We fit out exhibition rooms, and one customer, a group of galleries, wants a six-legged walking robot that carries an orchid in a vase and follows visitors.
Attendants without technical training will look after it.

1. Volume is 12 a year. The cost aim is EUR 3,000 each, complete, with any tooling paid off within one year's batch.
2. It carries one cut orchid stem in at least 15 ml of water, 0.06 kg together. The blooms stand 400 to 600 mm above the floor. Attendants take out flower and water without tools.
3. It walks for 0.4 h on a charge, at 6 cm/s or more, on level indoor floors, and steps over cable covers 20 mm high.
4. It finds adults up to 4 m away, anywhere in the half circle ahead.
5. It stands within a marked square of 500 x 500 mm and weighs at most 3 kg.
6. Standing on all its feet, it doesn't tip when an elbow pushes the vase's mouth with 10 N from any side.
7. It charges within 2.5 h from the galleries' own chargers: 12.6 V, 2 A, with a 5.5 x 2.5 mm barrel plug, pin positive.
8. A hand can stop it from above, and staff can stop it over the site's 2.4 GHz radio network. If power is lost, it may sink but not topple.
9. Drips from the vase must not disable it.
10. One type of spare serves every driven joint. The battery is changed with hand tools, without opening the electronics.

The maker is a small mechatronics firm with lathes, mills, welding, a print room and a press brake. It buys in castings, mouldings, cut blanks, plating, machined parts and assembled circuit boards.

---

**What one leg has to carry**

Six legs walk as two tripods. In each tripod one middle leg stands alone on its side, and I give it half the weight. That leg sizes the drives, so I start there.

The 500 mm square limits how far the feet can spread. With the middle feet 213 and 217 mm from the centre line, and rubber feet 18 mm across, the robot is 448 mm wide over its feet. The middle swing axis is 73.5 mm out and the hip 45.5 mm long, so the foot stands 217 - 73.5 - 45.5 = 98 mm outside the lift axis. At 2.55 kg the leg carries 12.5 N. That makes 1.2 N m, less about 0.1 for the leg's own weight: 1.1 N m.

Feet at the edge of the square would add 24 mm of lever and ask over 1.4 N m. Feet drawn far in would ease the servos but lose the elbow push. The vase's mouth stands 358 mm above the floor, so 10 N there is 3.6 N m. A push from the front is the worst, since the weight lies up to some 20 mm behind the body's centre: the rear feet, 190 mm back, resist with 25 x 0.17 = 4.3 N m. The stance stays between those two limits.

I choose a bought serial bus servo with 3.4 N m at stall. I count on 1.2 N m continuously, which is my estimate. Swing and knee need under 0.5 N m, so smaller servos would do there, but one spare type is asked for. All eighteen joints get the same servo.

Two joints a leg would save six servos. But a rear foot that goes straight ahead over a 70 mm stride changes its distance from the swing axis by some 45 mm, and with a stiff knee it would have to scrub that far. Three hinges a leg it is.

The servo has a driven horn on one face and a free-turning horn on the other, 37 mm over both. Hips and thighs have forks that straddle them, so the output shaft isn't loaded as a cantilever. The thigh is 77.5 mm between axes. The lift servo lies 22 degrees above that line and forms the inner half of the thigh; the knee servo's case is the top of the shin.

**Sheet that serves left and right**

Twelve robots need 72 of most leg pieces and 144 hip brackets. Stamping dies or moulds for these would have to be paid off by one batch, so the structure is laser-cut and bent aluminium 5052, 1.52 mm thick. The hips are 1.9 mm, because their webs bend most. The driven horns face forward on both sides of the robot, so one symmetric piece serves left and right. Two identical brackets, crossed and bolted back to back, make a hip.

The brake asks for an inside radius of one thickness and relief beside each short bend. In 1.52 mm an M3 thread has three turns, so I press in clinch nuts.

For the chassis I consider a closed frame with servos bolted inside. It would add sheet where the cases are already stiff blocks. Instead six swing servos stand between a folded tub and a flat top plate, with four screws into each face. The servos are the spacers.

The feet's brackets, the stop switch's bracket and cap, and a guard for a cable edge are sintered in PA12: small solid shapes, with no tool to pay for. Rubber feet are moulded round a brass bush.

**A flower above a computer**

The charger fixes a three-cell pack. Walking takes about 76 W, so 0.4 h needs 30.4 Wh; with 80 % of the pack in use, that is 38 Wh. A pack of 3.5 Ah at 11.1 V holds 38.9 Wh. Its 230 g lie in the tub, strapped to a hatch in the floor, where they keep the weight low. The leads are long enough to bring plug and fuse out with the hatch.

Above the top plate come the servo controller, a tray, and the computer with its cooler. A deck roofs them and carries the vase. The gap between cooler and deck is 3.8 mm. Removing 15 W at 15 K takes 0.8 l/s; through the rim of a 34 mm fan, about 410 mm2, that is 2 m/s, which a small fan should give. How hot the computer gets has to be tested under the wider deck, whose turned-down edges must leave this air a way out.

The lidar could stand on top, but it would hide the flower. Only the front half circle is asked for, so it sits at the nose under a hood whose side walls, at the beam's height, end 13 mm behind its centre.

The robot stands with its nose up 13 degrees. The tube leans 19.5 degrees forward in the chassis, so in that stance it is 6.5 degrees from upright. A bore square to the deck would lean back by 13. The tube is 18 mm across and 195 long; half full, it holds about 18 ml. Glass would leave shards if the robot fell, so it is clear polycarbonate, with a turned round end cemented in; each one stands full overnight before it is delivered. Its frame is milled from 6061 bar. A printed metal frame could be hollowed more freely, but it would have to be bought in, and its bore would still need machining. Silicone at both ends keeps the tube off metal, and finger and thumb lift it through the lowest windows.

**Leads across moving hips**

Each leg has one loom with separate supply wires for each servo, so no small servo socket carries another's current. It is tied to the chassis, crosses the swing axis so that it twists there, and passes the hip through a split grommet. The stop button, in the hood's roof, cuts the servo supply and leaves the computer alive. Two antennas made for metal surfaces sit outside the rear side walls, since the aluminium would shield them inside.

Assembly runs outward: swing servos into the tub, top plate, hips, thighs, shins, then boards, hood, rear cover and deck. The battery and its hatch follow from below, and the flower comes last. A leg comes off at its horn screws, once its servo plugs are drawn and its loom is threaded back out of fork and hip.

**Where it meets the brief, and where it is thin**

The model below doesn't yet have the wider deck, the new gait and the safeguard for raised corner thighs that I call for here, and all three hold up its release.

- Cost: not costed; that must be done before release, with the moulds for the rubber and silicone parts. One servo type, shared sheet pieces and the lack of dies serve it.
- Flower: 0.06 kg and 18 ml, met. Blooms stand roughly 425 to 510 mm up with the stem cut to suit, met. The tube comes out by hand if the silicone grips it as lightly as planned, to be tested.
- Walking: 0.4 h by calculation, but with only 2 % to spare, to be tested. A 70 mm stride in 0.9 s gives 7.8 cm/s, met. Feet rise 26 mm in mid-step but less toward its ends: they are 20 mm up for 6/26 of their 140 mm way over the floor, 32 mm, so they strike any cable cover wider than that, not met. The gait must raise them fully before they go forward and lower them only after; 6 cm/s leaves 0.27 s more a stride for that, to be tested. But with the nose up, a leg that is held up at the stride's ends is drawn rearward by its own weight, and only the servo holds its hip. How it comes down if power is lost there has to be worked out first.
- Finding people: the hood leaves about 220 degrees open and the sensor is rated for 12 m, so the view is met while it stands; telling people from furniture is left to software, to be tested. A raised front thigh reaches about the beam's height, and with the feet kept up on their way forward it hides a sector for much of that way, to be tested. With the nose up, the beam straight ahead is 1.1 m high at 4 m, so it finds adults there and misses small children.
- Size: 452 x 402 mm standing, with the shins, which reach a little past the feet, met. Mass: 2.55 kg estimated, to be tested by weighing. With half the weight on one middle leg, its lift servo passes 1.2 N m above about 2.7 kg in mid-stride. At the stride's ends the lever grows to 103 mm and it is there already at 2.55 kg, so how warm it gets is to be tested. If that is too warm, the middle feet must stand closer in.
- Elbow push: met on six feet, with 4.3 against 3.6 N m. On three, mid-stride, the nearest tipping line is about 92 mm from the body's centre. Computer and vase put the weight behind that, so 5 to 6 N is enough, and less at the stride's ends. A raised foot should catch it, to be tested with 10 N. If it falls all the same, the polycarbonate tube leaves no shards.
- Charging: 3.5 Ah at 2 A plus the taper, about 2.2 h, to be tested. The main switch must be off, or the computer takes 1.5 A of the 2. The socket in the right front wall fits the 5.5 x 2.5 mm plug, pin positive, met.
- Stopping: by hand, met. A cap only 7.5 mm across and 4 mm proud would keep the roof clean, but a hurried hand could miss it; so a red mushroom 24 mm across stands 9 mm over the roof, where the palm finds it. Whether the small switch bears the blows has to be tested. By radio, to be tested. The joints have no brakes, so without power the body should sink onto its belly, to be tested.
- Drips: not met. The deck ends 1 mm short of the computer's left edge, and the plugs on the right stand out beyond it. Nylon washers seal the vase's screws and my two boards are varnished, but the bought computer is not. The deck must overhang computer, plugs and rear vents, with its edges turned down, and the two leads that now rise past its right edge must run beneath it; what lift that leaves the rear thighs has to be worked out.
- Spares: one servo type, met. Battery: four screws, met, but the flower must come out before the robot is turned over.

One more point stays open: the corner thighs could strike hood or rear cover when raised and swung toward the ends. Software limits keep them clear, down to 76 degrees of lift in front; no hard stop does. A stop that works without software, or covers that bear the blow, must be worked out before release.

design.py (build123d, millimetres) builds the pieces and their assembly, and ends with product, the parts list, where each made piece names the folder of its shop programs. Its other words: bodies: what moves as one, the first standing still; joins: how the copies of a body hold; joints: a tree, each at 0 in the pose drawn; cables: drawn only; order: each copy with the way it comes from, and how far; show: about six seconds of the product at work; yearly: how many are made in a year; spec: the ratings, loads, sizes and flows of such a product; drives: what moves each axis; tools: tool points with their payload; balances: it walks, flies, swims or balances. Part 1 of 3:

FILE: design.py
"""A six-legged walking vase that carries one orchid.

Chassis frame: x forward, y to the left, z up, origin midway between the lift axes.
Leg frames: x outward, y along the lift and knee axes, z up.
"""
import math

from build123d import *


# ---- Sheet and screws
T, T_HIP = 1.52, 1.9  # stock gauges for 1.5 and 2
BEND = 2 * T  # outside radius; the inside radius is one thickness
RELIEF = 1.5
CLEAR = {2: 2.2, 2.5: 2.8, 3: 3.4}
THREAD_PITCH = {2: 0.4, 2.5: 0.45, 3: 0.5, 6: 0.75, 12: 1}
PAN_HEAD = {2: (4, 1.6), 2.5: (5, 2.1), 3: (5.6, 2.4)}  # ISO 7045: across, high
BUTTON_HEAD = (5.7, 1.65, 2)  # ISO 7380 M3: across, high, key
TAPPING_HEAD, TAPPING_POINT, TAPPING_PILOT = (3.8, 1.66), (0.4, 1.6), 1.6  # thread-forming screw 2 x 7: across, high
IDLER_FLANGE, IDLER_HEAD, IDLER_SCREW_L = (7.4, 0.5), (4.6, 1.6), 6  # the flanged screw that comes with an idler horn: across, high
NUT = {2: (4, 1.6), 3: (5.5, 2.4)}  # ISO 4032: across flats, high
LOCK_COLLAR, WASHER = (5.2, 4), (3.2, 7, 0.5)  # ISO 10511 M3: across, high over all; ISO 7089 M3
CLINCH_NUT, CLINCH_SHANK = (6.3, 1.5), (4.2, 0.9)  # self-clinching M3, since the sheet is too thin to tap: across, high
MINI_NUT, MINI_SHANK, MINI_HOLE = (5.6, 1.4), (3.89, 0.9), 3.8  # miniature self-clinching M2.5, which may stand 3.7 from an edge; its knurl is drawn smooth
STANDOFF_AF, STANDOFF_STUD = 5.5, 6
STANDOFFS = {5: (3.5, 1.23), 8: (6, 1.78), 12: (6, 2.67), 17: (6, 3.78)}  # length: thread depth, grams
FAR = 300  # a cut right through

# ---- Skeleton
CORNER_X, CORNER_Y, MIDDLE_Y = 93.6, 50.8, 73.5
LEGS = {  # swing axis and neutral heading
    "RF": (CORNER_X, -CORNER_Y, -45), "RM": (0, -MIDDLE_Y, -90), "RR": (-CORNER_X, -CORNER_Y, -135),
    "LF": (CORNER_X, CORNER_Y, 45), "LM": (0, MIDDLE_Y, 90), "LR": (-CORNER_X, CORNER_Y, 135)}
COXA, FEMUR, ARCH = 45.5, 77.5, 22  # the lift servo lies ARCH degrees above the line to the knee
KNEE = (FEMUR * math.cos(math.radians(ARCH)), -FEMUR * math.sin(math.radians(ARCH)))
FOOT_X, FOOT_Z, FOOT_R = 10.2, -116.7, 9  # the foot's centre, from the knee
RANGES = {"swing": (-55, 55), "lift": (-80, 98), "knee": (-68, 85)}
END_SWING = {"RF": (-55, 45), "LF": (-45, 55), "RR": (-45, 55), "LR": (-55, 45)}  # the corner hips stop short of the end walls
# The controller holds a corner thigh under these lifts, by its swing toward the end wall, and so clear of hood, rear cover and plugs.
LIFT_LIMITS = {"F": {-55: 98, 15: 98, 30: 88, 45: 76}, "R": {-55: 90, -35: 98, -20: 98, 0: 91, 15: 86, 30: 82, 45: 79}}
FREE_SWING = max(swing for swing, lift in LIFT_LIMITS["R"].items() if lift == RANGES["lift"][1])
REST_SWING = {"RR": -FREE_SWING, "LR": FREE_SWING}  # at rest on its belly the rear legs are swung forward; all thighs then stand at 98 and the knees at -66
NOSE_UP, RIDE = 13, 93.5
STANCE = {"RF": (183, -151), "RM": (8, -213), "RR": (-190, -165), "LF": (183, 155), "LM": (3, 217), "LR": (-192, 167)}  # forward, left

# ---- Keyed plugs. Nose and grip are thick, wide and long; a socket has the grip's section.
CONNECTORS = {  # nose, grip, depth of the socket, ways, pitch
    "Servo": ((3.4, 6.6, 4.8), (4.6, 7.8, 2), 6, 3, 2),  # JST PH
    "Signal": ((3.4, 8.6, 4.8), (4.6, 9.8, 2), 6, 4, 2),  # JST PH
    "Serial": ((2.5, 6.3, 3.4), (3.5, 7.5, 1.5), 4.5, 4, 1.5),  # JST ZH: the lidar's lead has a series of its own, and mates with no other socket
    "Outlet": ((4.2, 6, 5.8), (5.6, 7.4, 2), 7, 2, 2.5),  # JST XH
    "Leg": ((4, 10.3, 5.8), (5.2, 11.5, 7.5), 9, 3, 3.5),  # MR30
    "Battery": ((6.6, 13.9, 7.5), (8.2, 15.5, 8), 14.2, 2, 7.2)}  # XT60
SOCKET_PINS = {"Leg": (1.6, 1.9, 13.2), "Battery": (2.4, 2.7, 16.35)}  # bent pin, its hole in the board, and how far behind the mouth
XT60_PIN = (3.5, 6.5)  # the male half has two pins in its shroud, the female half their sleeves in its nose: across, long
KEY_BEVEL, SNUG, LEAD_IN = 1, 0.04, 0.3  # a plug is SNUG larger than its socket

# ---- Bus servo: shaft along z, driven horn up, case along +x
SERVO_NOSE, SERVO_TAIL, SERVO_W, SERVO_FACE, SERVO_CORNER, SERVO_SEAM = 10.1, 35.1, 24.7, 14.5, 4, 5
LUG_X, LUG_Y, LUG_R, LUG_DEPTH = (8.3, 32.75), 10.25, 3, 6.5
FRONT_LUGS, REAR_LUGS = ([(x, LUG_Y), (x, -LUG_Y)] for x in LUG_X)
PAD_W, LABEL_PAD, MOTOR_CAP = 14, (11, 1.5), (18.7, 3)  # raised pads: start, height
CAP_DIMPLE, CAP_DIMPLE_X = (2, 0.3), 26
SOCKET_X, SOCKET_Y, PLUG = 16, 4.3, CONNECTORS["Servo"][1]
LABEL, LABEL_X, SERVO_EDGE, SEAM_W = (14, 11, 0.2), 22.5, 0.5, 0.3
SERVO_BEVEL = 2  # on the long edges, between the lugs
SHAFT_PLAY, PAD_PLAY, HUB_RECESS = 0.1, 0.3, (12, 1.5)  # PAD_PLAY: between the case and the edge of a sheet
SHAFT_D, SPLINE_ROOT, SPLINE_TEETH, SHAFT_END, SHAFT_ROOT, SHAFT_THREAD = 5.9, 5.3, 25, 15.8, -9, 6  # 25T servo spline
STUB_END, STUB_PILOT_DEPTH = 16.8, 7  # the idler horn turns on a stub of the case, and floats 0.3 outward and 0.4 inward on it
HORN_FACE, HORN_D, HORN_T, IDLER_T, HORN_PCD, HORN_LEAD_IN = 18.5, 19.5, 4, 2, 14, 0.6
HORN_HUB_D, HORN_BOSS_D, HORN_THREAD = 10.5, 4.6, 3.6
HORN_HUB, IDLER_HUB, HORN_RECESS, IDLER_RECESS = 5.3, 5.1, 1.7, 2  # the centre screws lie under the horns' faces, so that a fork passes over them
HORN_HOLES = [(HORN_PCD / 2, 0), (0, HORN_PCD / 2), (-HORN_PCD / 2, 0), (0, -HORN_PCD / 2)]
CHEEK_R, CHEEK_BORE = 10, 8  # the horns' recesses have the same bore: a plain pin centres cheek on horn while the screws go in
CASE_OUT = SERVO_FACE + T  # outside of a sheet that lies on the case
WRAP_PLAY = 0.1  # a side, in a bent U that slides over the case
WRAP_OUT = CASE_OUT + WRAP_PLAY

# ---- Hip
HIP_BACK, HIP_CHAMFER, HIP_CABLE_HOLE = COXA / 2, 6.5, 10  # the hole passes a servo plug before its grommet goes in
HIP_BOLTS = [(y, z) for y in (-6, 6) for z in (-6, 6)]
HIP_SLOT_START, HIP_SLOT_RUN, HIP_SLOT_W = 11, 3.5, 2

# ---- Thigh: x along the lift servo
BRACKET_WEB = 37
FORK_WEB = BRACKET_WEB + T
FORK_SCREWS = [(y, z) for y in (-8, 8) for z in (-7, 7)]
THIGH_HALF, COVER_SLOPE, BELLY_SLOPE = 14.3, 63, 45
COVER_START, COVER_NOSE, COVER_GAP = 40.5, 31.5, 0.2
COVER_SCREW_DROP, COVER_TABS, COVER_TAB_W = 6.6, (-13.3, 15.7), 9.2  # tabs from the ridge
COVER_VENT = [(8.5, 4.5), (8.5, 11.7), (25, 11.7), (25, 7.5), (22, 4.5)]
COVER_NOTCH = [(-1, 6), (3, 4), (3, -4), (-1, -6)]
FORK_WINDOWS = ([(45, 8.4), (57.8, 8.4), (61.4, 1.4), (48, -11.6), (45, -10.2)],
                [(52, -15.6), (62.8, -2), (69.8, -15), (66, -24), (60.2, -24)])
FORK_BOSS_R, FORK_HUB_R = 3.8, 15

# ---- Shin: knee at the origin, z up
SHIELD_FRONT, SHIELD_CHAMFER, SHIELD_TOP, SHIELD_HEM = 22.3, 6, -11, -39
SHIELD_TONGUE = (7.3, 5, 2.3)  # half width at root and tip, length; the notch in the top edge is the same
SHIELD_EDGE, SHIELD_GAP_X, SHIELD_HEEL_X, SHIELD_BOTTOM, EAR_R = 13.3, 9.8, -14.3, -50, 2.9
SHIELD_SKIRT = [(-7.2, SHIELD_BOTTOM, 2.5), (11.5, SHIELD_BOTTOM, 2.5), (SHIELD_EDGE, -44, 5), (SHIELD_EDGE, SHIELD_HEM, 0.8)]
SHIELD_VENTS, SHIELD_VENT = (-19, -24.5), (12.6, 2.8)
SHIELD_SCREW_Z, SHIN_SCREW_X, SHIN_SCREW_Z = -33.4, (8.2, -4.6), -46.2
SHIN_SCREWS = [(x, SHIN_SCREW_Z) for x in SHIN_SCREW_X]
SHIN_PLAY = 0.15  # a side, in the shield; the channel bears on its front alone, and its bevels stand clear
SHIN_FRONT, SHIN_HALF, SHIN_CHAMFER, SHIN_TOP, SHIN_BOTTOM = SHIELD_FRONT - T, WRAP_OUT - T - SHIN_PLAY, 5.3, -29, -115.3
SHIN_SLOT = ((2, -39.7), 14, 3.8)
SHIN_SIDE = [(13, SHIN_TOP), (13, -35.8), (-12.4, -35.8, 0.8), (-3.8, -59.5, 1.5), (0, -60), (2.6, SHIN_BOTTOM, 2.5)]
SHIN_WINDOWS = ([(-2.6, -50.4), (10.6, -50.4), (10.6, -55.6), (-0.8, -55.6)],
                [(4.8, -72.5), (11.6, -72.5), (11.6, -84.3), (5.3, -80.7)],
                [(5.4, -83), (11.6, -86.6), (11.6, -98.3), (6.3, -98.3)])
CHEVRONS, CHEVRON_HALF, CHEVRON_DROP, CHEVRON_H = (-44.3, -55), 5.9, 4.5, 3.7  # a thickness clear of the bends
SHIN_GROOVE = (-87.4, 33.8, 3.8)
FOOT_SCREWS, FOOT_TAB_W, FOOT_TAB_H = (-105.6, -111), 7.4, 13.2
FOOT_TAB_T, FOOT_BASE, FOOT_PILOT = 5.5, 3, 1.7
INSERT_D, INSERT_L, INSERT_THREAD = 4.5, 6, 5.2

# ---- Leg looms
LEAD_D = 1.6  # a servo's lead is flat, of AWG 22 wires, and is drawn by its thickness
SLEEVE_BORE, SLEEVE_WALL, SLEEVE_R = 3 * LEAD_D, 0.3, 5.2  # flat, three wires wide
HIP_SLEEVE_REACH, HIP_SLEEVE_LEAN, HIP_GROMMET_FLANGE = 22, 42, (12, 1)  # from the hole up past the bracket's edge
FORK_CROSSING, FORK_SLEEVE_FLAT, FORK_SLEEVE_END = (55.7, -7.8, 46), 5, (9, 3.5)  # behind the strut: x, z, slope; its ends: along, outward
TIE_STRAP, TIE_HEAD, TIE_SLOT = (2.5, 1), (4.7, 5, 3.6), (3.5, 2, 0.5)
TIE_SEATS = {"F": (56, 46, -10), "M": (20, 52, 45), "R": (-85, 29, 120)}  # on the left side: x, y, the loom's heading

# ---- Chassis
TUB_END, TUB_SIDE, WALL_HALF, WALL_BEND_HALF, WALL_TOP, WALL_ROOT = 110.5, 59, 41, 32, 14.3, 11
FLOOR_X, FLOOR_Y = TUB_END - BEND - 1, TUB_SIDE - BEND - 1
FLOOR = [(FLOOR_X, 38, 2), (CORNER_X, 38), (76.6, FLOOR_Y)]  # a quarter
TOP_PLATE = [(TUB_END, 40.5, 3), (CORNER_X, 40.5), (79.6, TUB_SIDE)]
WALL_NOTCH = (3, 8.5, 5.5)  # depth, half height outside and inside
SIDE_WALL, SIDE_BEND, LIP_X, WING_TOP = (15.5, 73), (21, 66), 97, 13.2
DISPLAY_WINDOW, DISPLAY_Z, DISPLAY_SCREWS = (33, 11), 3, [(8, -6.3), (-8, -6.3)]
REAR_HOLES, REAR_HOLE_D, REAR_SLOT = [(y, z) for y in (-16, 16) for z in (-7.4, 0, 7.4)], 4, (16, 4)
ACCESS_D = 7
BATTERY, BATTERY_R, BATTERY_X, BATTERY_PORT_Z = (112, 40, 26), 3, -9, 16
FOAM_T, END_STOP = 2, (14, 11)  # the pack lies on foam between two stops: width, height
DIE_ROOM = 18  # the slot that a stop is bent out of is this long, and so clears the brake's die
STRAP_X, STRAP_W, STRAP_T, STRAP_SLOT = (BATTERY_X - 30, BATTERY_X + 30), 12, 1.2, (16, 2.5)
HATCH = [(-74, 20), (-58, 33.5), (58, 33.5), (73, 18.3), (101, 18.3)]  # a half
HATCH_WINDOW = [(-70, 22.5), (50, 22.5), (56, 16.2), (98, 16.2)]  # a half; its nose lets the pack's leads out with the hatch, and a driver in to the lidar's screws
GUARD_START, GUARD_T, GUARD_FLANGE, GUARD_PLAY = 59, 1, 1.5, 0.1
HATCH_SCREWS = [(x, y) for x in (-50, 50) for y in (-28, 28)]
FUSE_HOLDER, FUSE_CAP, FUSE_X, FUSE_LEADS = (26, 27, 12), (10, 19), 64.5, 16  # for a mini blade fuse of ISO 8820-3, 16.3 x 10.9 x 3.6; cap: long, wide
GROMMET_X, GROMMET_HOLE, GROMMET_BORE, GROMMET_FLANGE = 54, 25, 19, (31, 2)  # an XT60 plug, 17.5 across corners, drops through the bore
JACK_X, JACK_FLANGE, JACK_NECK, JACK_FLATS, JACK_NUT, JACK_PLAY = 45, (13.8, 2), (12, 14), 11, (14, 4.3), 0.2  # the charge socket in the right front wall, M12 x 1
JACK_MOUTH, JACK_PIN, JACK_TAG, JACK_TAGS = (6.3, 10), 2.45, (2.2, 0.4, 4.5), [(0, 0), (0, -4), (0, 4)]  # for a 5.5 x 2.5 barrel plug; tags: pin, sleeve, switch
ANTENNA, ANTENNA_X = (23.4, 25.4, 2.5), -31  # one on each rear side wall, which is its ground plane
PLUG_WINDOW = (6.2, 17.4, 0.8)  # over the sockets of each swing servo

# ---- Hood, riser, deck and rear cover
ROOF_Z, ROOF_X, ROOF_HALF, HOOD_HALF, HOOD_SHOULDER, HOOD_FOOT_Y = 57.3, (19, 114), 29.8, 34.5, 50.2, 22.7
HOOD_SIDE = [(ROOF_X[0], 60), (76.5, 60), (76.5, 39.5, 1), (105, 31, 3), (110, 22, 3), (110, 15), (97.5, 15), (97.5, 22, 1),
             (43, 22, 1), (43, 15), (31, 15), (31, 21.5, 2), (ROOF_X[0], 48, 2)]
HOOD_WINDOWS = ([(53.5, 44.5), (64, 44.5), (68, 40), (57.5, 40)], [(65, 37), (77, 35.3), (80, 31), (69, 32.5)],
                [(81, 34), (93, 30.8), (96.5, 27), (84.5, 29.5)])
HOOD_FRONT_SCREWS, HOOD_REAR_SCREWS = [(102.3, 27.5), (102.3, -27.5)], [(37, 27.5), (37, -27.5)]
ROOF_FRONT_SCREWS, ROOF_REAR_SCREWS = [(109, 24.5), (109, -24.5)], [(23.5, 24.2), (23.5, -24.2)]
TURRET_X, ROOF_SLOT = 52, (92, 18, 2)
TURRET_ARCS = ((24, 35, 2), (16, 22, 7))  # radius, half angle, width
ROOF_PIN_HOLES = [(x, y) for x in (-21, 21) for y in (-8, 8)] + [(x, y) for x in (-23, 23) for y in (-18, 18)]
SHADE, SHADE_T = (33, 56), 2
DECK_Z = 75.5
DECK_UNDER = DECK_Z - T
DECK = [(-107, 42.5, 2), (-66, 42.5), (-61, 49), (-37, 49), (-32, 42.5), (-2, 42.5, 2), (13, 29, 2)]
DECK_FRONT_SCREWS, DECK_REAR_SCREWS = [(7.5, 24.2), (7.5, -24.2)], [(-101.5, 38), (-101.5, -38)]
RISER_X, RISER_HALF, RISER_FLANGES = (16.9, 13.6), 28.7, (28, 3)
RISER_WINDOW = [(18, 61.5), (22, 64.5), (22, 67.6), (18, 69.9)]
REAR_X, REAR_HALF, REAR_KINK, REAR_TOP_X, REAR_TAB_Y, REAR_FOOT_HALF, REAR_CORNER_Z = -111, 42.5, 60, -106.4, 29.5, 33, 26.5
REAR_VENTS, REAR_VENT = [(y, z) for y in (-16, 16) for z in (30.5, 38.5, 46.5)], (20, 4)
REAR_FOOT_SCREWS = [(-102, 22), (-102, -22)]

# ---- Electronics
PCB, BOARD_R, BOARD_HOLE = 1.6, 3, 3.2
CONTROLLER_X, CONTROLLER_HALF, CONTROLLER_Z = (-66, -10), 46, CASE_OUT + 5
CONTROLLER_POSTS = [(x, y) for x in (-61, -17) for y in (-41.5, 41.5)]
CONTROLLER_PORTS = {  # place along an edge, and the heading of the mouth
    "RF": (-22.4, 0), "LF": (22.4, 0), "RR": (-22.4, 180), "LR": (22.4, 180), "RM": (-29, -90), "LM": (-29, 90),
    "battery": (5.7, 0), "display": (-8.4, 0), "computer": (9.8, 180), "stop": (0, 180), "usb": (-42.7, 90), "charger": (-41.6, -90),
    "main switch": (-51.7, -90)}
CONTROLLER_LEADS = {**dict.fromkeys(LEGS, "Leg"), "display": "Signal", "stop": "Signal", "computer": "Outlet", "charger": "Outlet", "battery": "Battery"}
SLIDE_CASE, SLIDE_KNOB, SLIDE_TRAVEL = (4.7, 8.6, 4.7), (2, 2, 4), 2  # the main switch: high, wide, deep
SLIDE_LEGS = (1.5, 8.2, 2.5)  # the holes for its frame: across, apart, behind the edge
STOP_CASE, STOP_BUSH, STOP_NUT = (13.2, 12.2, 13), (6, 6.5), (8, 2)  # the stop switch, M6 x 0.75
STOP_TAG, STOP_TAGS = (0.8, 2, 4.2), (4.7, 4.8, 3, 2)
STOP_PLUNGER, STOP_CAP, STOP_CAP_BORE, STOP_PROUD, STOP_TRAVEL = (4, 12), (7.5, 6.5), 4.5, 4, 2  # across, long; the cap's neck stands proud of the roof
STOP_HEAD = (24, 5)  # the mushroom on that neck: across, high; pressed, it still clears the screw heads under it
STOP_BRACKET, STOP_FLOOR, STOP_PLAY = (20, 10), 2.5, 0.3  # across, high
STOP_PLUNGER_TOP = STOP_BRACKET[1] + T + STOP_PROUD - STOP_CAP[1] + STOP_CAP_BORE  # above the switch's seat
TRAY_Z, TRAY_X, TRAY_Y = CASE_OUT + 17, (-104.5, 8), (-36, 44)
TRAY_VENTS, TRAY_VENT = (16, 30, 4, 2), (24, 9)  # air passes between the boards
TRAY_POSTS = [(-91, 23), (-91, -23), (3, 31.5), (3, -31.5)]
COMPUTER_Z, COMPUTER_X, COMPUTER_Y = TRAY_Z + T + 8, (-103.5, -3.5), (-35.5, 43.5)
COMPUTER_TOP = COMPUTER_Z + PCB
COMPUTER_REAR_POSTS, COMPUTER_FRONT_POSTS = ([(x, 39.5), (x, -16)] for x in (-99.8, -7.2))
MODULE, MODULE_AT, COOLER, FAN_D = (70, 45, 7), (-62, 15), (59, 40, 19), 34
MODULE_T, MODULE_SOCKET, MODULE_POSTS, MODULE_POST_D = 1.2, 6, [(-31.5, 19.5), (31.5, 19.5)], 5  # its board lies in an edge socket and on two posts
CARD, CARDS = (70, 20, 3.5), [(-55, 10), (-55, -16)]  # the drive and the radio card
RADIO_SOCKET, RADIO_PLUG, RADIO_CRIMP = (2, 1.25), (3, 2.2), (1.5, 4)  # U.FL: across, long
RADIO_PORTS = {-1: (-34, -21), 1: (-34, -11)}  # under the radio card, for the right and the left antenna
FINS, FIN_PITCH, FIN_GAP, SHROUD_T = 11, 3.2, 1.8, 1
FAN_PORT, FAN_LEAD_Z = (-23, 26), 16  # the fan's lead leaves the cooler's front end so high, and drops to a socket on the carrier
SINK_FLOOR, FAN_H, FAN_HUB_D, FAN_BLADES = 3, 5, 14, 9
HEADER, HEADER_AT = (5.08, 50.8, 3.4), (-14, 10.5)  # 2 x 20 pins at 2.54
PORT_Y, USB_X, USB_LEVELS = -37, (-57, -40.5), (4.2, 12)
PORTS = {  # x; width, depth, height; mouth
    "USB": (USB_X[0], (14.5, 17, 16), (12.6, 5.2)), "network": (-22, (16, 17, 13.5), (12, 9)), "display": (-76.5, (18, 14, 7), (16.2, 4.8)),
    "supply": (-96, (9, 14, 11), (5.6, 5.6)), "USB-C": (-8.6, (9, 7.5, 3.2), (8.3, 2.5))}
NETWORK_LATCH = (5, 2)  # the notch over the network socket's mouth
PORT_DEPTH, USB_TONGUE, TONGUE_ROOT, SUPPLY_LEVEL = 8, (11, 1.8), 3, 6.5
EXPANSION_Z = COMPUTER_TOP + 12
EXPANSION = [(7, -29.5), (7, 43.5), (-19, 43.5), (-19, -19.3, 1), (-13, -19.3, 1), (-13, -29.5)]  # notched for the network socket
EXPANSION_BUS_PORTS, EXPANSION_LIDAR_PORT = [(2.5, y) for y in (-5, 19, 31)], (2.5, 7)
HUB, HUB_AT, HUB_PORT_X = (80, 22, 12), (-47, -25), -76
HUB_OUTLETS, HUB_PITCH, HUB_OUTLET_DROP = 4, 20, 7.5  # USB-A, on its inner side
LIDAR_X, LIDAR_BASE, LIDAR_HEAD = 89.5, (38.6, 35.4, 22.3), (34.5, 12)
LIDAR_CORNER, LIDAR_SEAMS, LIDAR_LID = 4, (3.5, 19.5), 2.5
LIDAR_SCREWS, LIDAR_THREAD, LIDAR_PORT_Z = [(3, 12), (3, -12), (-13, 0)], 7.5, 10
DISPLAY_BOARD, DISPLAY_GLASS, DISPLAY_BACK, DISPLAY_POST = (40, 21, 1.2), (36, 12.5, 1.8), 2, 5

# ---- Vase: origin on its plate
PLATE_X, PLATE_SCREWS = -50.5, [(x, y) for x in (-50, 50) for y in (-24, 24)]
PLATE = [(43.5, 13), (50, 18), (54.8, 21), (54.8, 29), (27, 29), (22, 24)]  # a quarter
VASE_Z, VASE_W, VASE_BEVEL = DECK_Z + T, 24, 4.8
MOUTH, TUBE_LEAN, FRONT_LEAN = (-1.3, 194.5), 19.5, 7.3
BORE_D, BORE_DEPTH, BORE_LEAD_IN, VASE_WALL, VASE_FLOOR = 20, 198, 1, 2.5, 13.5
VASE_WINDOWS = ([(-7.5, 186), (-1, 184), (-6.5, 128), (-22, 129.5), (-26, 134)],
                [(-31, 121.5), (-13, 119.5), (-9.2, 115), (-14, 73), (-48.5, 77)],
                [(-51.5, 68.5), (-25.5, 65), (-17, 55), (-22, VASE_FLOOR), (-61.5, VASE_FLOOR), (-68, 22)])
VASE_R, ROOM_R, ROOM_REACH, ROOM_WALL = 2.1, 6.35, 3.7, 4.5
VASE_SLOT_W, FRONT_SLOTS, REAR_SLOTS = 8, ((14, 88), (99, 180)), ((23, 100), (111, 198))
FRONT_SLOT_DEPTH, REAR_SLOT_DEPTH = 12, 6
VASE_SCREWS, VASE_THREAD, VASE_DRILL = [(x, y) for x in (-40, -22) for y in (-6.5, 6.5)], 8, 10  # clear of the fan
TUBE_D, TUBE_L, TUBE_WALL, SEAT_H, SEAT_FLOOR, COLLAR_H = 18, 195, 1.2, 8, 2.5, 8
SOFT_OUT, SEAT_CUP = BORE_D + 0.4, TUBE_D + 0.4  # the seat is squeezed in the bore, and the tube only stands in it
COLLAR_OUT, COLLAR_IN, LIP_IN, LIP_T, LIP_H = BORE_D + 0.1, TUBE_D + 0.8, TUBE_D - 0.6, 0.6, 2.5  # the lip has room behind it
GROOVE_D, GROOVE_TOP, GROOVE_W, BEAD_PLAY = 21.2, 2.5, 2.5, 0.1  # in the bore, for the collar's bead
STEM_D = 4.4
STEM = [(-68.9, 0, 92.5), (-50, 1, 136), (-31, 1.5, 181), (-13, 0.5, 228), (3.6, -1, 269), (26.6, 0, 314), (58, -4.5, 339), (90, -22, 353)]  # from the tube's bottom, leaning on its rim
SIDE_STALK = (62, 9, 348)
BLOOMS = [((113, -10, 363), (0.96, -0.2, 0.1), 0), ((71, 18, 358), (0.96, 0.1, 0.1), -24)]  # back of the bloom, facing, roll
PETALS = [(90, 34, 20, 0), (210, 33, 21, 0), (330, 33, 21, 0), (8, 32, 33, 1.6), (172, 32, 33, 1.6)]  # angle, length, width, layer


# ================================================================ Sketch helpers
def polar(origin, length, angle):
    return origin[0] + length * math.cos(math.radians(angle)), origin[1] + length * math.sin(math.radians(angle))


def outline(corners, r=0):
    """A closed outline. A corner is (x, y), rounded by r, or (x, y, radius)."""
    with BuildSketch() as sketch:
        with BuildLine():
            Polyline(*[c[:2] for c in corners], close=True)
        make_face()
        for x, y, radius in ((*c, r)[:3] for c in corners):
            if radius:
                fillet(sketch.vertices().sort_by_distance((x, y, 0))[0], radius)
    return sketch.sketch


def about_x(half):
    return [*half, *[(x, -y, *r) for x, y, *r in reversed(half)]]


def about_y(half):
    return [*half, *[(-x, y, *r) for x, y, *r in reversed(half)]]


def strip(corners, t=T, width=None):
    """The section of a bent sheet along its middle line."""
    with BuildSketch() as sketch:
        with BuildLine():
            FilletPolyline(*corners, radius=1.5 * t)
        trace(line_width=width or t)
    return sketch.sketch


def holes(places, d):
    with BuildSketch() as sketch:
        with Locations(*places):
            Circle(d / 2)
    return sketch.sketch


def rectangle(x0, x1, y0, y1):
    return [(x0, y0), (x1, y0), (x1, y1), (x0, y1)]


def span(*limits):
    return outline(rectangle(*limits))


def horn_pattern():
    with BuildSketch() as sketch:
        Circle(CHEEK_BORE / 2)
        add(holes(HORN_HOLES, CLEAR[2]))
    return sketch.sketch


def spline():
    return outline([polar((0, 0), (SPLINE_ROOT if k % 2 else SHAFT_D) / 2, k * 180 / SPLINE_TEETH) for k in range(2 * SPLINE_TEETH)])


def plug_nose(kind, larger=0):
    x, y = ((size + larger) / 2 for size in CONNECTORS[kind][0][:2])
    return outline(about_x([(-x, y), (x - KEY_BEVEL, y), (x, y - KEY_BEVEL)]))


FLIP = Rot(180, 0, 0)
UP, DOWN = (Align.CENTER, Align.CENTER, Align.MIN), (Align.CENTER, Align.CENTER, Align.MAX)
ON_EDGE = (Align.CENTER, Align.MIN, Align.MIN)


# ================================================================ Hip and thigh
def make_hip_bracket():
    """Two of these, crossed and bolted back to back, make a hip."""
    arm, web = HORN_FACE + T_HIP / 2, HIP_BACK - T_HIP / 2
    shoulder = (web - HIP_CHAMFER, arm)
    slot_end = polar(shoulder, HIP_SLOT_RUN, -45)
    with BuildPart() as bracket:
        with BuildSketch(Plane.XZ):
            add(strip(about_x([(-CHEEK_R, arm), shoulder, (web, arm - HIP_CHAMFER)]), T_HIP))
        extrude(amount=CHEEK_R, both=True)
        with BuildSketch():
            add(span(0, HIP_BACK, -CHEEK_R, CHEEK_R))
            Circle(CHEEK_R)
            add(horn_pattern(), mode=Mode.SUBTRACT)
        extrude(amount=FAR, both=True, mode=Mode.INTERSECT)
        with BuildSketch(Plane.YZ.offset(web)):
            Circle(HIP_CABLE_HOLE / 2)
            add(holes(HIP_BOLTS, CLEAR[2]))
        extrude(amount=T_HIP, both=True, mode=Mode.SUBTRACT)
        for s in (1, -1):  # a slot runs over each shoulder
            with BuildSketch(Plane.XZ):
                add(strip([(x, s * z) for x, z in ((HIP_SLOT_START, arm), shoulder, slot_end)], T_HIP, 1.5 * T_HIP))
            extrude(amount=HIP_SLOT_W / 2, both=True, mode=Mode.SUBTRACT)
            with Locations(Pos(HIP_SLOT_START, 0, s * arm), Pos(slot_end[0], 0, s * slot_end[1]) * Rot(0, s * 45, 0)):
                Cylinder(HIP_SLOT_W / 2, 1.5 * T_HIP, mode=Mode.SUBTRACT)
    return bracket.part


def make_servo_bracket():
    """Four ears hold the tail of the lift servo; the fork is bolted to the web."""
    ear, web, tip = WRAP_OUT - T / 2, BRACKET_WEB + T / 2, LUG_X[1] - LUG_R
    with BuildPart() as bracket:
        with BuildSketch():
            add(strip(about_x([(tip, ear), (web, ear)])))
        extrude(amount=LUG_Y + LUG_R, both=True)
        with BuildSketch(Plane.XZ):
            add(span(LUG_X[1], FORK_WEB, -LUG_Y - LUG_R, LUG_Y + LUG_R))
            add(holes(REAR_LUGS, 2 * LUG_R))
            add(holes(REAR_LUGS, CLEAR[2]), mode=Mode.SUBTRACT)
        extrude(amount=FAR, both=True, mode=Mode.INTERSECT)
        with BuildSketch(Plane.YZ):
            with Locations((WRAP_OUT, 0), (-WRAP_OUT, 0)):
                Rectangle(2 * BEND + T, 2 * (LUG_Y - LUG_R))
            add(holes(FORK_SCREWS, CLEAR[2]))
        extrude(amount=FAR, mode=Mode.SUBTRACT)
    return bracket.part


def cheek_corner(slope, side):
    """Where a cheek's sloping edge leaves the knee's round, and where it meets the straight edge."""
    touch = polar(KNEE, side * CHEEK_R, 90 - slope)
    return touch, (touch[0] - (side * THIGH_HALF - touch[1]) / math.tan(math.radians(slope)), side * THIGH_HALF)


RIDGE = cheek_corner(COVER_SLOPE, 1)[1]
COVER_FACES = (Pos(RIDGE[0], 0, RIDGE[1]), Pos(RIDGE[0], 0, RIDGE[1]) * Rot(0, COVER_SLOPE, 0))
COVER_SCREWS = [polar(polar(RIDGE, along, -slope), COVER_SCREW_DROP, -90 - slope) for along, slope in zip(COVER_TABS, (0, COVER_SLOPE))]


def make_thigh_fork():
    cheek, web = HORN_FACE + T / 2, FORK_WEB + T / 2
    (top_touch, ridge), (low_touch, belly) = cheek_corner(COVER_SLOPE, 1), cheek_corner(BELLY_SLOPE, -1)
    with BuildPart() as fork:
        with BuildSketch():
            add(strip(about_x([(KNEE[0] + CHEEK_R + T, cheek), (web, cheek)])))
        extrude(amount=FAR, both=True)
        with BuildSketch(Plane.XZ):
            add(outline([(BRACKET_WEB, THIGH_HALF), (*ridge, BEND), top_touch, KNEE, low_touch, (*belly, 2), (BRACKET_WEB, -THIGH_HALF)]))
            with Locations(KNEE):
                Circle(CHEEK_R)
                add(horn_pattern(), mode=Mode.SUBTRACT)
            add(holes(COVER_SCREWS, CLEAR[3]), mode=Mode.SUBTRACT)
        extrude(amount=FAR, both=True, mode=Mode.INTERSECT)
        with BuildSketch(Plane.XZ) as windows:
            for corners in FORK_WINDOWS:
                add(outline(corners))
            add(holes(COVER_SCREWS, 2 * FORK_BOSS_R), mode=Mode.SUBTRACT)
            add(holes([KNEE], 2 * FORK_HUB_R), mode=Mode.SUBTRACT)
            fillet(windows.vertices(), 0.6)
        extrude(amount=FAR, both=True, mode=Mode.SUBTRACT)
        with BuildSketch(Plane.YZ.offset(web)):
            add(holes(FORK_SCREWS, CLEAR[2]))
        extrude(amount=T, both=True, mode=Mode.SUBTRACT)
    return fork.part


def make_thigh_cover():
    """A ridged lid between the cheeks, with a clinch nut in each of its four tabs."""
    ridge = (RIDGE[0] - T / 2 * math.tan(math.radians(COVER_SLOPE / 2)), THIGH_HALF - T / 2)
    tab = HORN_FACE - T / 2
    with BuildPart() as cover:
        with BuildSketch(Plane.XZ):
            add(strip([(COVER_START, ridge[1]), ridge, polar(ridge, COVER_NOSE, -COVER_SLOPE)]))
        extrude(amount=HORN_FACE - COVER_GAP, both=True)
        for face, along, run_out in zip(COVER_FACES, COVER_TABS, (BEND, 0)):  # the first relief runs out at the cover's end
            with BuildSketch(Plane(face)):
                with Locations(*[(along - run_out / 2, s * HORN_FACE) for s in (1, -1)]):
                    RectangleRounded(COVER_TAB_W + 2 * RELIEF + run_out, 2 * (BEND + 1), 0.7)
            extrude(amount=-T, mode=Mode.SUBTRACT)
            with BuildSketch(Plane(face * Pos(along, 0, 0) * Plane.YZ.location)):
                add(strip(about_y([(tab, -COVER_SCREW_DROP), (tab, -T / 2)])))
            extrude(amount=COVER_TAB_W / 2, both=True)
            with BuildSketch(*[Plane(face * Pos(along, s * tab, -COVER_SCREW_DROP) * Plane.XZ.location) for s in (1, -1)]):
                Circle(COVER_TAB_W / 2)
                add(span(-FAR, FAR, 0, FAR), mode=Mode.SUBTRACT)
            extrude(amount=T / 2, both=True)
        with BuildSketch(Plane(COVER_FACES[1])):
            add(outline(COVER_VENT, 0.8))
            mirror(about=Plane.XZ)
        with BuildSketch(Plane(origin=(COVER_START, 0, THIGH_HALF))):
            add(outline(COVER_NOTCH, 0.8))
        extrude(amount=-T, mode=Mode.SUBTRACT)
        with BuildSketch(Plane.XZ):
            add(holes(COVER_SCREWS, CLINCH_SHANK[0]))
        extrude(amount=FAR, both=True, mode=Mode.SUBTRACT)
    return cover.part


# ================================================================ Shin
def channel(front, half, corner):
    """The section of shield and shin: a U with bevelled corners, by its outer faces."""
    x, y = front - T / 2, half - T / 2
    return strip(about_x([(SHIELD_HEEL_X - T, y), (x - corner, y), (x, y - corner)]))


def shin_slot():
    with BuildSketch() as sketch:
        with Locations(SHIN_SLOT[0]):
            SlotOverall(*SHIN_SLOT[1:])
    return sketch.sketch


def make_knee_shield():
    """Wraps the knee servo and is screwed to three lugs on each of its faces."""
    inner, front_ear, rear_ear, tail = LUG_Y - LUG_R, LUG_R - LUG_X[0], LUG_R - LUG_X[1], -SERVO_TAIL - PAD_PLAY
    root_half, tip_half, length = SHIELD_TONGUE
    tip = SHIELD_HEM - length
    tongue, notch = (outline(about_y([(root_half, z), (tip_half, z - length, 1)])) for z in (SHIELD_HEM, SHIELD_TOP))
    with BuildPart() as shield:
        with BuildSketch():
            add(channel(SHIELD_FRONT, WRAP_OUT, SHIELD_CHAMFER))
        extrude(amount=SHIELD_BOTTOM)
        with BuildSketch(Plane.XZ):
            add(outline([(FAR, SHIELD_TOP), (SHIELD_EDGE, SHIELD_TOP, 0.8), (SHIELD_EDGE, front_ear, EAR_R), (inner, front_ear, EAR_R),
                         (inner, SHIELD_TOP + 1, 2), (SHIELD_GAP_X, SHIELD_TOP - 1.5, 1), (SHIELD_GAP_X, rear_ear + 0.5, 0.8), (inner, rear_ear - 1, 2),
                         (inner, tail, 0.5), (-inner, tail, 0.5), (-inner, rear_ear, 2), (SHIELD_HEEL_X, rear_ear, 2.5),
                         *SHIELD_SKIRT, (SHIELD_FRONT - BEND, SHIELD_HEM), (SHIELD_FRONT - BEND, tip), (FAR, tip)]))
            add(holes([(y, -x) for x, y in [FRONT_LUGS[0], *REAR_LUGS]], CLEAR[2]), mode=Mode.SUBTRACT)
            add(holes(SHIN_SCREWS, CLEAR[2.5]), mode=Mode.SUBTRACT)
            add(shin_slot(), mode=Mode.SUBTRACT)
        extrude(amount=FAR, both=True, mode=Mode.INTERSECT)
        with BuildSketch(Plane.YZ.offset(SHIELD_FRONT)):
            add(span(-WRAP_OUT, WRAP_OUT, tip, SHIELD_HEM))
            add(tongue, mode=Mode.SUBTRACT)
        extrude(amount=-BEND, mode=Mode.SUBTRACT)
        with BuildSketch(Plane.YZ.offset(SHIELD_FRONT)):
            add(notch)
            with Locations(*[(0, z) for z in SHIELD_VENTS]):
                SlotOverall(*SHIELD_VENT)
            add(holes([(0, SHIELD_SCREW_Z)], CLEAR[2.5]))
        extrude(amount=-T, mode=Mode.SUBTRACT)
    return shield.part


def make_shin_channel():
    with BuildPart() as shin:
        with BuildSketch():
            add(channel(SHIN_FRONT, SHIN_HALF, SHIN_CHAMFER))
        extrude(amount=SHIN_BOTTOM)
        with BuildSketch(Plane.XZ):
            add(outline([(FAR, SHIN_TOP), *SHIN_SIDE, (FAR, SHIN_BOTTOM)]))
            for corners in SHIN_WINDOWS:
                add(outline(corners, 1), mode=Mode.SUBTRACT)
            add(shin_slot(), mode=Mode.SUBTRACT)
            add(holes(SHIN_SCREWS, MINI_HOLE), mode=Mode.SUBTRACT)
            add(holes([(FOOT_X, z) for z in FOOT_SCREWS], CLEAR[2]), mode=Mode.SUBTRACT)
        extrude(amount=FAR, both=True, mode=Mode.INTERSECT)
        with BuildSketch(Plane.YZ.offset(SHIN_FRONT)):
            for z in CHEVRONS:
                left, right = ([(s * CHEVRON_HALF, z), (s * CHEVRON_HALF, z - CHEVRON_H)] for s in (-1, 1))
                add(outline([*left, (0, z - CHEVRON_DROP - CHEVRON_H), *reversed(right), (0, z - CHEVRON_DROP)], 0.4))
            with Locations((0, SHIN_GROOVE[0])):
                SlotOverall(*SHIN_GROOVE[1:], rotation=90)
            add(holes([(0, SHIELD_SCREW_Z)], MINI_HOLE))
        extrude(amount=-T, mode=Mode.SUBTRACT)
    return shin.part


def make_foot_bracket():
    """Closes the end of the shin; origin on the foot's flat."""
    outer, inner = SHIN_HALF - T, SHIN_HALF - T - FOOT_TAB_T
    with BuildPart() as bracket:
        with BuildSketch(Plane.YZ):
            add(outline(about_y([(outer, 0), (outer, FOOT_TAB_H, 1), (inner, FOOT_TAB_H, 1), (inner, FOOT_BASE)])))
        extrude(amount=FOOT_TAB_W / 2, both=True)
        Cylinder(FOOT_R - 0.2, FOOT_BASE, align=UP)
        Hole(CLEAR[3] / 2)
        with BuildSketch(Plane.XZ):
            add(holes([(0, z - SHIN_BOTTOM) for z in FOOT_SCREWS], FOOT_PILOT))
        extrude(amount=FAR, both=True, mode=Mode.SUBTRACT)
    return bracket.part


def make_foot():
    """A rubber half ball, moulded round a brass insert; origin on its flat."""
    centre = FOOT_Z - SHIN_BOTTOM
    with BuildPart() as foot:
        with BuildSketch(Plane.XZ):
            with Locations((0, centre)):
                Circle(FOOT_R)
            add(span(0, FOOT_R, centre - FOOT_R, 0), mode=Mode.INTERSECT)
            add(span(0, FOOT_R, centre, 0))
        revolve(axis=Axis.Z)
        Cylinder(INSERT_D / 2, INSERT_L, align=DOWN, mode=Mode.SUBTRACT)
    return foot.part


# ================================================================ Chassis
SERVO_SEATS = [Pos(x, y) * Rot(0, 0, heading + 180) for x, y, heading in LEGS.values()]
LIDAR_HOLES = [(LIDAR_X + x, y) for x, y in LIDAR_SCREWS]
JACK_SEAT = Pos(JACK_X, -TUB_SIDE) * Rot(90, 0, 0)


def tie_seat(leg):
    """Where a leg's loom is tied down; x runs along the loom."""
    (x, y, heading), side = TIE_SEATS[leg[1]], 1 if leg[0] == "L" else -1
    return Pos(x, side * y) * Rot(0, 0, side * heading)


def tie_slots(*rows):
    with BuildSketch() as sketch:
        with Locations(*[tie_seat(leg) for leg in LEGS if leg[1] in rows]):
            with GridLocations(0, SLEEVE_BORE + TIE_SLOT[1], 1, 2):
                RectangleRounded(*TIE_SLOT)
    return sketch.sketch


def hatch_window(larger=0):
    with BuildSketch() as sketch:
        add(outline(about_x(HATCH_WINDOW), 5))
        if larger:
            offset(amount=larger)
    return sketch.sketch


def chassis_plate(quarter):
    """A plate with two round ears at each swing servo."""
    half = LUG_Y + LUG_R
    with BuildSketch() as sketch:
        add(outline(about_x(about_y(quarter))))
        with Locations(*SERVO_SEATS):
            add(span(-CHEEK_R - T, LUG_X[0], -half, half), mode=Mode.SUBTRACT)
            add(span(LUG_X[0], SERVO_TAIL, -half, half))
            add(holes(FRONT_LUGS, 2 * LUG_R))
    return sketch.sketch


def servo_openings():
    """For each swing servo, a slot round its raised pad and four screw holes."""
    half = LUG_Y - LUG_R
    with BuildSketch() as sketch:
        with Locations(*SERVO_SEATS):
            add(outline(about_x([(0, half), (SERVO_TAIL + PAD_PLAY, half, 0.8)])))
            add(holes(FRONT_LUGS + REAR_LUGS, CLEAR[2]))
    return sketch.sketch

def wall(ends, bend, top):
    """The face of a tub wall: notched at both ends, and relieved beside its bends."""
    depth, outer, inner = WALL_NOTCH
    corners = []
    for end, root, s in ((ends[1], bend[1], 1), (ends[0], bend[0], -1)):
        half = [(root, WALL_ROOT), (root + s * RELIEF, WALL_ROOT), (root + s * RELIEF, top, 0.5), (end, top, 2), (end, outer, 1.5), (end - s * depth, inner, 1.5)]
        corners += about_x(half)[::s]
    return outline(corners)


def make_chassis_tub():
    """The floor, with two end walls and four side walls bent up from it. Every cut edge is brushed to R0.2 while the blank is flat; drawn square"""
    floor = -SERVO_FACE - T / 2
    with BuildPart() as tub:
        with BuildSketch(Plane.XY.offset(-CASE_OUT)):
            add(chassis_plate(FLOOR))
        extrude(amount=T)
        with BuildSketch(Plane.XZ):
            add(strip(about_y([(LIP_X, SERVO_FACE - T / 2), (TUB_END - T / 2, SERVO_FACE - T / 2), (TUB_END - T / 2, floor)])))
        extrude(amount=WALL_BEND_HALF, both=True)
        with BuildSketch(Plane.YZ.offset(TUB_END - T / 2), Plane.YZ.offset(T / 2 - TUB_END)):
            add(wall((-WALL_HALF, WALL_HALF), (-WALL_BEND_HALF, WALL_BEND_HALF), WING_TOP))
        extrude(amount=T / 2, both=True)
        for s in (1, -1):
            ends, bend = (sorted(s * x for x in pair) for pair in (SIDE_WALL, SIDE_BEND))
            with BuildSketch(Plane.YZ.offset(bend[0])):
                add(strip(about_y([(TUB_SIDE - T / 2, WALL_TOP), (TUB_SIDE - T / 2, floor)])))
            extrude(amount=bend[1] - bend[0])
            with BuildSketch(Plane.XZ.offset(TUB_SIDE - T / 2), Plane.XZ.offset(T / 2 - TUB_SIDE)):
                add(wall(ends, bend, WALL_TOP))
                add(span(bend[0] - RELIEF, bend[1] + RELIEF, 0, WALL_TOP))
            extrude(amount=T / 2, both=True)
        with BuildSketch(Plane.XY.offset(-CASE_OUT)):
            add(servo_openings())
            add(holes(HOOD_FRONT_SCREWS + HOOD_REAR_SCREWS + REAR_FOOT_SCREWS, ACCESS_D))
            add(hatch_window())
            add(holes(HATCH_SCREWS, CLINCH_SHANK[0]))
        extrude(amount=T, mode=Mode.SUBTRACT)
        with BuildSketch(Plane.XY.offset(SERVO_FACE)):
            add(holes(HOOD_FRONT_SCREWS + REAR_FOOT_SCREWS, CLEAR[3]))
        extrude(amount=-T, mode=Mode.SUBTRACT)
        with BuildSketch(Plane.YZ.offset(TUB_END)):
            with Locations((0, DISPLAY_Z)):
                RectangleRounded(*DISPLAY_WINDOW, 1)
            add(holes(DISPLAY_SCREWS, CLEAR[3]))
        with BuildSketch(Plane.YZ.offset(T - TUB_END)):
            add(holes(REAR_HOLES, REAR_HOLE_D))
            SlotOverall(*REAR_SLOT, rotation=90)
        with BuildSketch(Plane(JACK_SEAT)):
            Circle((JACK_NECK[0] + JACK_PLAY) / 2)
            Rectangle(FAR, JACK_FLATS + JACK_PLAY, mode=Mode.INTERSECT)
        extrude(amount=-T, mode=Mode.SUBTRACT)
    return tub.part


def make_battery_hatch():
    """Carries the pack, which comes out through the floor with it; a tab is bent up at each end of the pack"""
    stop, (width, height) = BATTERY[0] / 2 + FOAM_T + T / 2, END_STOP
    root = stop - 1.5 * T - RELIEF
    with BuildPart() as hatch:
        with BuildSketch():
            add(outline(about_x(HATCH), 4))
            with Locations(*[(x, s * (BATTERY[1] + STRAP_T) / 2) for x in STRAP_X for s in (1, -1)]):
                SlotOverall(*STRAP_SLOT, mode=Mode.SUBTRACT)
            add(holes(HATCH_SCREWS, CLEAR[3]), mode=Mode.SUBTRACT)
            with Locations(*[Pos(BATTERY_X, 0) * Rot(0, 0, end) for end in (0, 180)]):
                add(outline(rectangle(root, stop + DIE_ROOM, -width / 2 - RELIEF, width / 2 + RELIEF), 0.7), mode=Mode.SUBTRACT)
        extrude(amount=T)
        with BuildSketch(Plane.XZ.shift_origin((BATTERY_X, 0, 0))):
            add(strip(about_y([(stop, T + height), (stop, T / 2)])))
        extrude(amount=width / 2, both=True)
        fillet(hatch.edges().group_by(Axis.Z)[-1].filter_by(Axis.X), 2)
    return hatch.part


def make_battery_pad():
    """Lines hatch and end stops, so that no metal touches the pack; origin under the pack's middle"""
    end = (BATTERY[0] + FOAM_T) / 2
    with BuildPart() as pad:
        with BuildSketch(Plane.XZ):
            add(strip(about_y([(end, END_STOP[1] + FOAM_T), (end, FOAM_T / 2)]), FOAM_T))
        extrude(amount=BATTERY[1] / 2, both=True)
    return pad.part


def make_window_guard():
    """Covers the window's cut edge wherever the pack's leads pass it; origin on the floor's underside"""
    with BuildPart() as guard:
        for z, height, reach in ((0, T, -GUARD_PLAY), (T, GUARD_T, GUARD_FLANGE)):  # lip and flange
            with BuildSketch(Plane.XY.offset(z)):
                add(hatch_window(reach))
                add(span(GUARD_START, FAR, -FAR, FAR), mode=Mode.INTERSECT)
            extrude(amount=height)
        with BuildSketch():
            add(hatch_window(-GUARD_PLAY - GUARD_T))
        extrude(amount=FAR, mode=Mode.SUBTRACT)
        fillet(guard.edges(Select.LAST).filter_by(Plane.XY).filter_by(lambda edge: edge.center().X > GUARD_START + 1), GUARD_T / 2)
    return guard.part


def make_switch_bracket():
    """Hangs the stop switch under the roof's middle hole, and keeps its nut from turning; origin on the switch's seat"""
    across, height = STOP_BRACKET
    with BuildPart() as bracket:
        Cylinder(across / 2, height, align=UP)
        chamfer(bracket.edges(), LEAD_IN)
        Hole((STOP_BUSH[0] + STOP_PLAY) / 2)
        with BuildSketch(Plane.XY.offset(height)):
            RegularPolygon((STOP_NUT[0] + STOP_PLAY) / 2, 6, major_radius=False)
            add(holes(HORN_HOLES, FOOT_PILOT))
        extrude(amount=STOP_FLOOR - height, mode=Mode.SUBTRACT)
    return bracket.part


def make_top_plate():
    """Every cut edge is brushed to R0.2, on both sides; drawn square"""
    with BuildPart() as plate:
        with BuildSketch():
            add(chassis_plate(TOP_PLATE))
            add(servo_openings(), mode=Mode.SUBTRACT)
            with Locations(*[seat * Pos(SOCKET_X + PAD_PLAY, 0) for seat in SERVO_SEATS]):
                RectangleRounded(*PLUG_WINDOW, mode=Mode.SUBTRACT)
            add(holes([(GROMMET_X, 0)], GROMMET_HOLE), mode=Mode.SUBTRACT)
            add(tie_slots("F", "M"), mode=Mode.SUBTRACT)
            add(holes(CONTROLLER_POSTS + TRAY_POSTS, CLINCH_SHANK[0]), mode=Mode.SUBTRACT)
            add(holes(HOOD_FRONT_SCREWS + HOOD_REAR_SCREWS + REAR_FOOT_SCREWS + LIDAR_HOLES, CLEAR[3]), mode=Mode.SUBTRACT)
        extrude(amount=T)
    return plate.part


def make_hood():
    """The roof over the lidar, its side walls cut back so that the beam gets out."""
    eave, shoulder = (ROOF_HALF, ROOF_Z - T / 2), (HOOD_HALF - T / 2, HOOD_SHOULDER)
    brim = tuple(a + 0.8 * (b - a) for a, b in zip(eave, shoulder))
    foot = CASE_OUT + T / 2
    with BuildPart() as hood:
        with BuildSketch(Plane.YZ):
            add(strip(about_y([(HOOD_FOOT_Y, foot), (shoulder[0], foot), shoulder, eave])))
        extrude(amount=ROOF_X[1])
        with BuildSketch(Plane.XZ):
            add(outline(HOOD_SIDE))
            for corners in HOOD_WINDOWS:
                add(outline(corners, 0.6), mode=Mode.SUBTRACT)
        extrude(amount=FAR, both=True, mode=Mode.INTERSECT)
        with BuildSketch(Plane.YZ.offset(ROOF_X[0])):
            add(strip(about_y([brim, eave])))
        extrude(amount=ROOF_X[1] - ROOF_X[0])
        with BuildSketch(Plane.XY.offset(ROOF_Z)):
            add(holes(ROOF_FRONT_SCREWS + ROOF_REAR_SCREWS, CLEAR[3]))
            with Locations((ROOF_SLOT[0], 0)):
                SlotOverall(*ROOF_SLOT[1:])
            with Locations((TURRET_X, 0)):
                add(horn_pattern())
                add(holes(ROOF_PIN_HOLES, CLEAR[2]))
                for heading in (90, 270):
                    for radius, half, width in TURRET_ARCS:
                        SlotArc(Edge.make_circle(radius, start_angle=heading - half, end_angle=heading + half), width)
        extrude(amount=-T, mode=Mode.SUBTRACT)
        with BuildSketch(Plane.XY.offset(CASE_OUT)):
            add(holes(HOOD_FRONT_SCREWS + HOOD_REAR_SCREWS, CLINCH_SHANK[0]))
        extrude(amount=T, mode=Mode.SUBTRACT)
    return hood.part


def make_lidar_shade():
    """A black lining that keeps the roof's reflections out of the lidar."""
    with BuildPart() as shade:
        with BuildSketch():
            with Locations((ROOF_X[1] - SHADE[0] / 2, 0)):
                RectangleRounded(*SHADE, 2)
            add(holes(ROOF_FRONT_SCREWS, CLEAR[3]), mode=Mode.SUBTRACT)
        extrude(amount=SHADE_T)
    return shade.part


def make_riser():
    """The step from the hood up to the deck."""
    low, high = (RISER_X[0], ROOF_Z - 1.5 * T), (RISER_X[1], DECK_UNDER - T / 2)
    lean = Vector(high[0] - low[0], 0, high[1] - low[1])
    face = Plane(origin=(low[0], 0, low[1]), x_dir=(0, 1, 0), z_dir=(lean.Z, 0, -lean.X))
    with BuildPart() as riser:
        with BuildSketch(Plane.XZ):
            add(strip([(RISER_FLANGES[0], low[1]), low, high, (RISER_FLANGES[1], high[1])]))
        extrude(amount=RISER_HALF, both=True)
        with BuildSketch(face):
            add(outline(about_y([(y, z - low[1]) for y, z in RISER_WINDOW]), 1.5))
        extrude(amount=T, both=True, mode=Mode.SUBTRACT)
        with BuildSketch():
            add(holes(ROOF_REAR_SCREWS + DECK_FRONT_SCREWS, CLINCH_SHANK[0]))
        extrude(amount=FAR, mode=Mode.SUBTRACT)
    return riser.part


def make_rear_cover():
    """The vented back of the computer bay; two tabs carry the deck."""
    x, foot, top = REAR_X + T / 2, CASE_OUT + T / 2, DECK_UNDER - T / 2
    profile = [(-LIP_X, foot), (x, foot), (x, REAR_KINK), (REAR_TOP_X, top)]
    lean = Vector(REAR_TOP_X - x, 0, top - REAR_KINK)
    upper = Plane(origin=(REAR_TOP_X, 0, top), x_dir=(0, 1, 0), z_dir=(lean.Z, 0, -lean.X))
    with BuildPart() as cover:
        with BuildSketch(Plane.XZ):
            add(strip([*profile, (-LIP_X, top)]))
        extrude(amount=REAR_HALF, both=True)
        with BuildSketch(upper):
            add(span(-REAR_TAB_Y, REAR_TAB_Y, -BEND, FAR))
        extrude(amount=FAR, both=True, mode=Mode.SUBTRACT)
        with BuildSketch(upper):
            add(span(RELIEF - REAR_TAB_Y, REAR_TAB_Y - RELIEF, -BEND, 0.3))
        extrude(amount=T / 2, both=True)
        with BuildSketch(Plane.YZ):
            add(outline(about_y([(REAR_FOOT_HALF, 0), (REAR_FOOT_HALF, CASE_OUT + BEND + 0.3), (REAR_HALF, REAR_CORNER_Z, 2), (REAR_HALF, FAR)])))
            with Locations(*REAR_VENTS):
                SlotOverall(*REAR_VENT, mode=Mode.SUBTRACT)
        extrude(amount=-FAR, mode=Mode.INTERSECT)
        with BuildSketch(Plane.XY.offset(foot)):
            add(holes(REAR_FOOT_SCREWS, CLINCH_SHANK[0]))
        with BuildSketch(Plane.XY.offset(top)):
            add(holes(DECK_REAR_SCREWS, CLINCH_SHANK[0]))
        extrude(amount=T / 2, both=True, mode=Mode.SUBTRACT)
    return cover.part


def make_deck():
    """Sealed screws close its holes. The tube is filled to half its height away from the robot, and the boards are varnished against drips from the edge."""
    with BuildPart() as deck:
        with BuildSketch():
            add(outline(about_x(DECK), 1))
            add(holes(DECK_FRONT_SCREWS + DECK_REAR_SCREWS + VASE_SCREWS + [(PLATE_X + x, y) for x, y in PLATE_SCREWS], CLEAR[3]), mode=Mode.SUBTRACT)
        extrude(amount=T)
    return deck.part


def make_computer_tray():
    with BuildPart() as tray:
        with BuildSketch():
            add(outline(rectangle(*TRAY_X, *TRAY_Y), 4))
            with Locations((sum(TRAY_X) / 2, sum(TRAY_Y) / 2)):
                with GridLocations(*TRAY_VENTS):
                    SlotOverall(*TRAY_VENT, rotation=90, mode=Mode.SUBTRACT)
            add(holes(TRAY_POSTS, CLEAR[3]), mode=Mode.SUBTRACT)
            add(tie_slots("R"), mode=Mode.SUBTRACT)
            add(holes(COMPUTER_REAR_POSTS + COMPUTER_FRONT_POSTS, CLINCH_SHANK[0]), mode=Mode.SUBTRACT)
        extrude(amount=T)
    return tray.part


def bare_board(corners, posts):
    with BuildPart() as board:
        with BuildSketch():
            add(outline(corners, BOARD_R))
            add(holes(posts, BOARD_HOLE), mode=Mode.SUBTRACT)
        extrude(amount=PCB)
    return board.part


def board_edge(name):
    """A place on the controller's edge; x points out."""
    along, heading = CONTROLLER_PORTS[name]
    x, y = (along, math.copysign(CONTROLLER_HALF, heading)) if heading % 180 else (CONTROLLER_X[heading == 0], along)
    return Pos(x, y) * Rot(0, 0, heading)


def make_controller_board():
    with BuildPart() as board:
        add(bare_board(about_x([(x, CONTROLLER_HALF) for x in CONTROLLER_X]), CONTROLLER_POSTS))
        for name, kind in CONTROLLER_LEADS.items():
            if kind in SOCKET_PINS:
                (_, hole, back), (ways, pitch) = SOCKET_PINS[kind], CONNECTORS[kind][3:]
                with Locations(board_edge(name) * Pos(-back, 0)):
                    with GridLocations(0, pitch, 1, ways):
                        Hole(hole / 2)
        hole, pitch, back = SLIDE_LEGS
        with Locations(board_edge("main switch") * Pos(-back, 0)):
            with GridLocations(0, pitch, 1, 2):
                Hole(hole / 2)
    return board.part


def make_expansion_board():
    return bare_board(EXPANSION, COMPUTER_FRONT_POSTS)


# ================================================================ Vase
MOUTH_REAR, MOUTH_FRONT = polar(MOUTH, -VASE_W / 2, -TUBE_LEAN), polar(MOUTH, VASE_W / 2, -TUBE_LEAN)
BASE_REAR = (MOUTH_REAR[0] - MOUTH_REAR[1] * math.tan(math.radians(TUBE_LEAN)), 0)
BASE_FRONT = (MOUTH_FRONT[0] - MOUTH_FRONT[1] * math.tan(math.radians(FRONT_LEAN)), 0)
VASE_SIDE = [BASE_REAR, BASE_FRONT, MOUTH_FRONT, MOUTH_REAR]
TUBE_AXIS = Pos(MOUTH[0], 0, MOUTH[1]) * Rot(0, TUBE_LEAN, 0)
# On the narrow faces x runs up the vase and z points out.
FRONT_FACE = Plane(origin=(BASE_FRONT[0], 0, 0), x_dir=Vector(0, 0, 1).rotate(Axis.Y, FRONT_LEAN), z_dir=Vector(1, 0, 0).rotate(Axis.Y, FRONT_LEAN))
REAR_FACE = Plane(origin=(BASE_REAR[0], 0, 0), x_dir=Vector(0, 0, 1).rotate(Axis.Y, TUBE_LEAN), z_dir=Vector(-1, 0, 0).rotate(Axis.Y, TUBE_LEAN))


def room_core(window):
    """The room behind a window is all that lies within ROOM_R of this outline."""
    with BuildSketch() as limit:
        add(outline(VASE_SIDE))
        offset(amount=-ROOM_WALL - ROOM_R, kind=Kind.INTERSECTION)
        add(span(-FAR, FAR, VASE_FLOOR + ROOM_R, FAR), mode=Mode.INTERSECT)
    with BuildSketch() as core:
        add(outline(window))
        offset(amount=ROOM_REACH - ROOM_R, kind=Kind.INTERSECTION)
        add(limit.sketch, mode=Mode.INTERSECT)
    return core.sketch
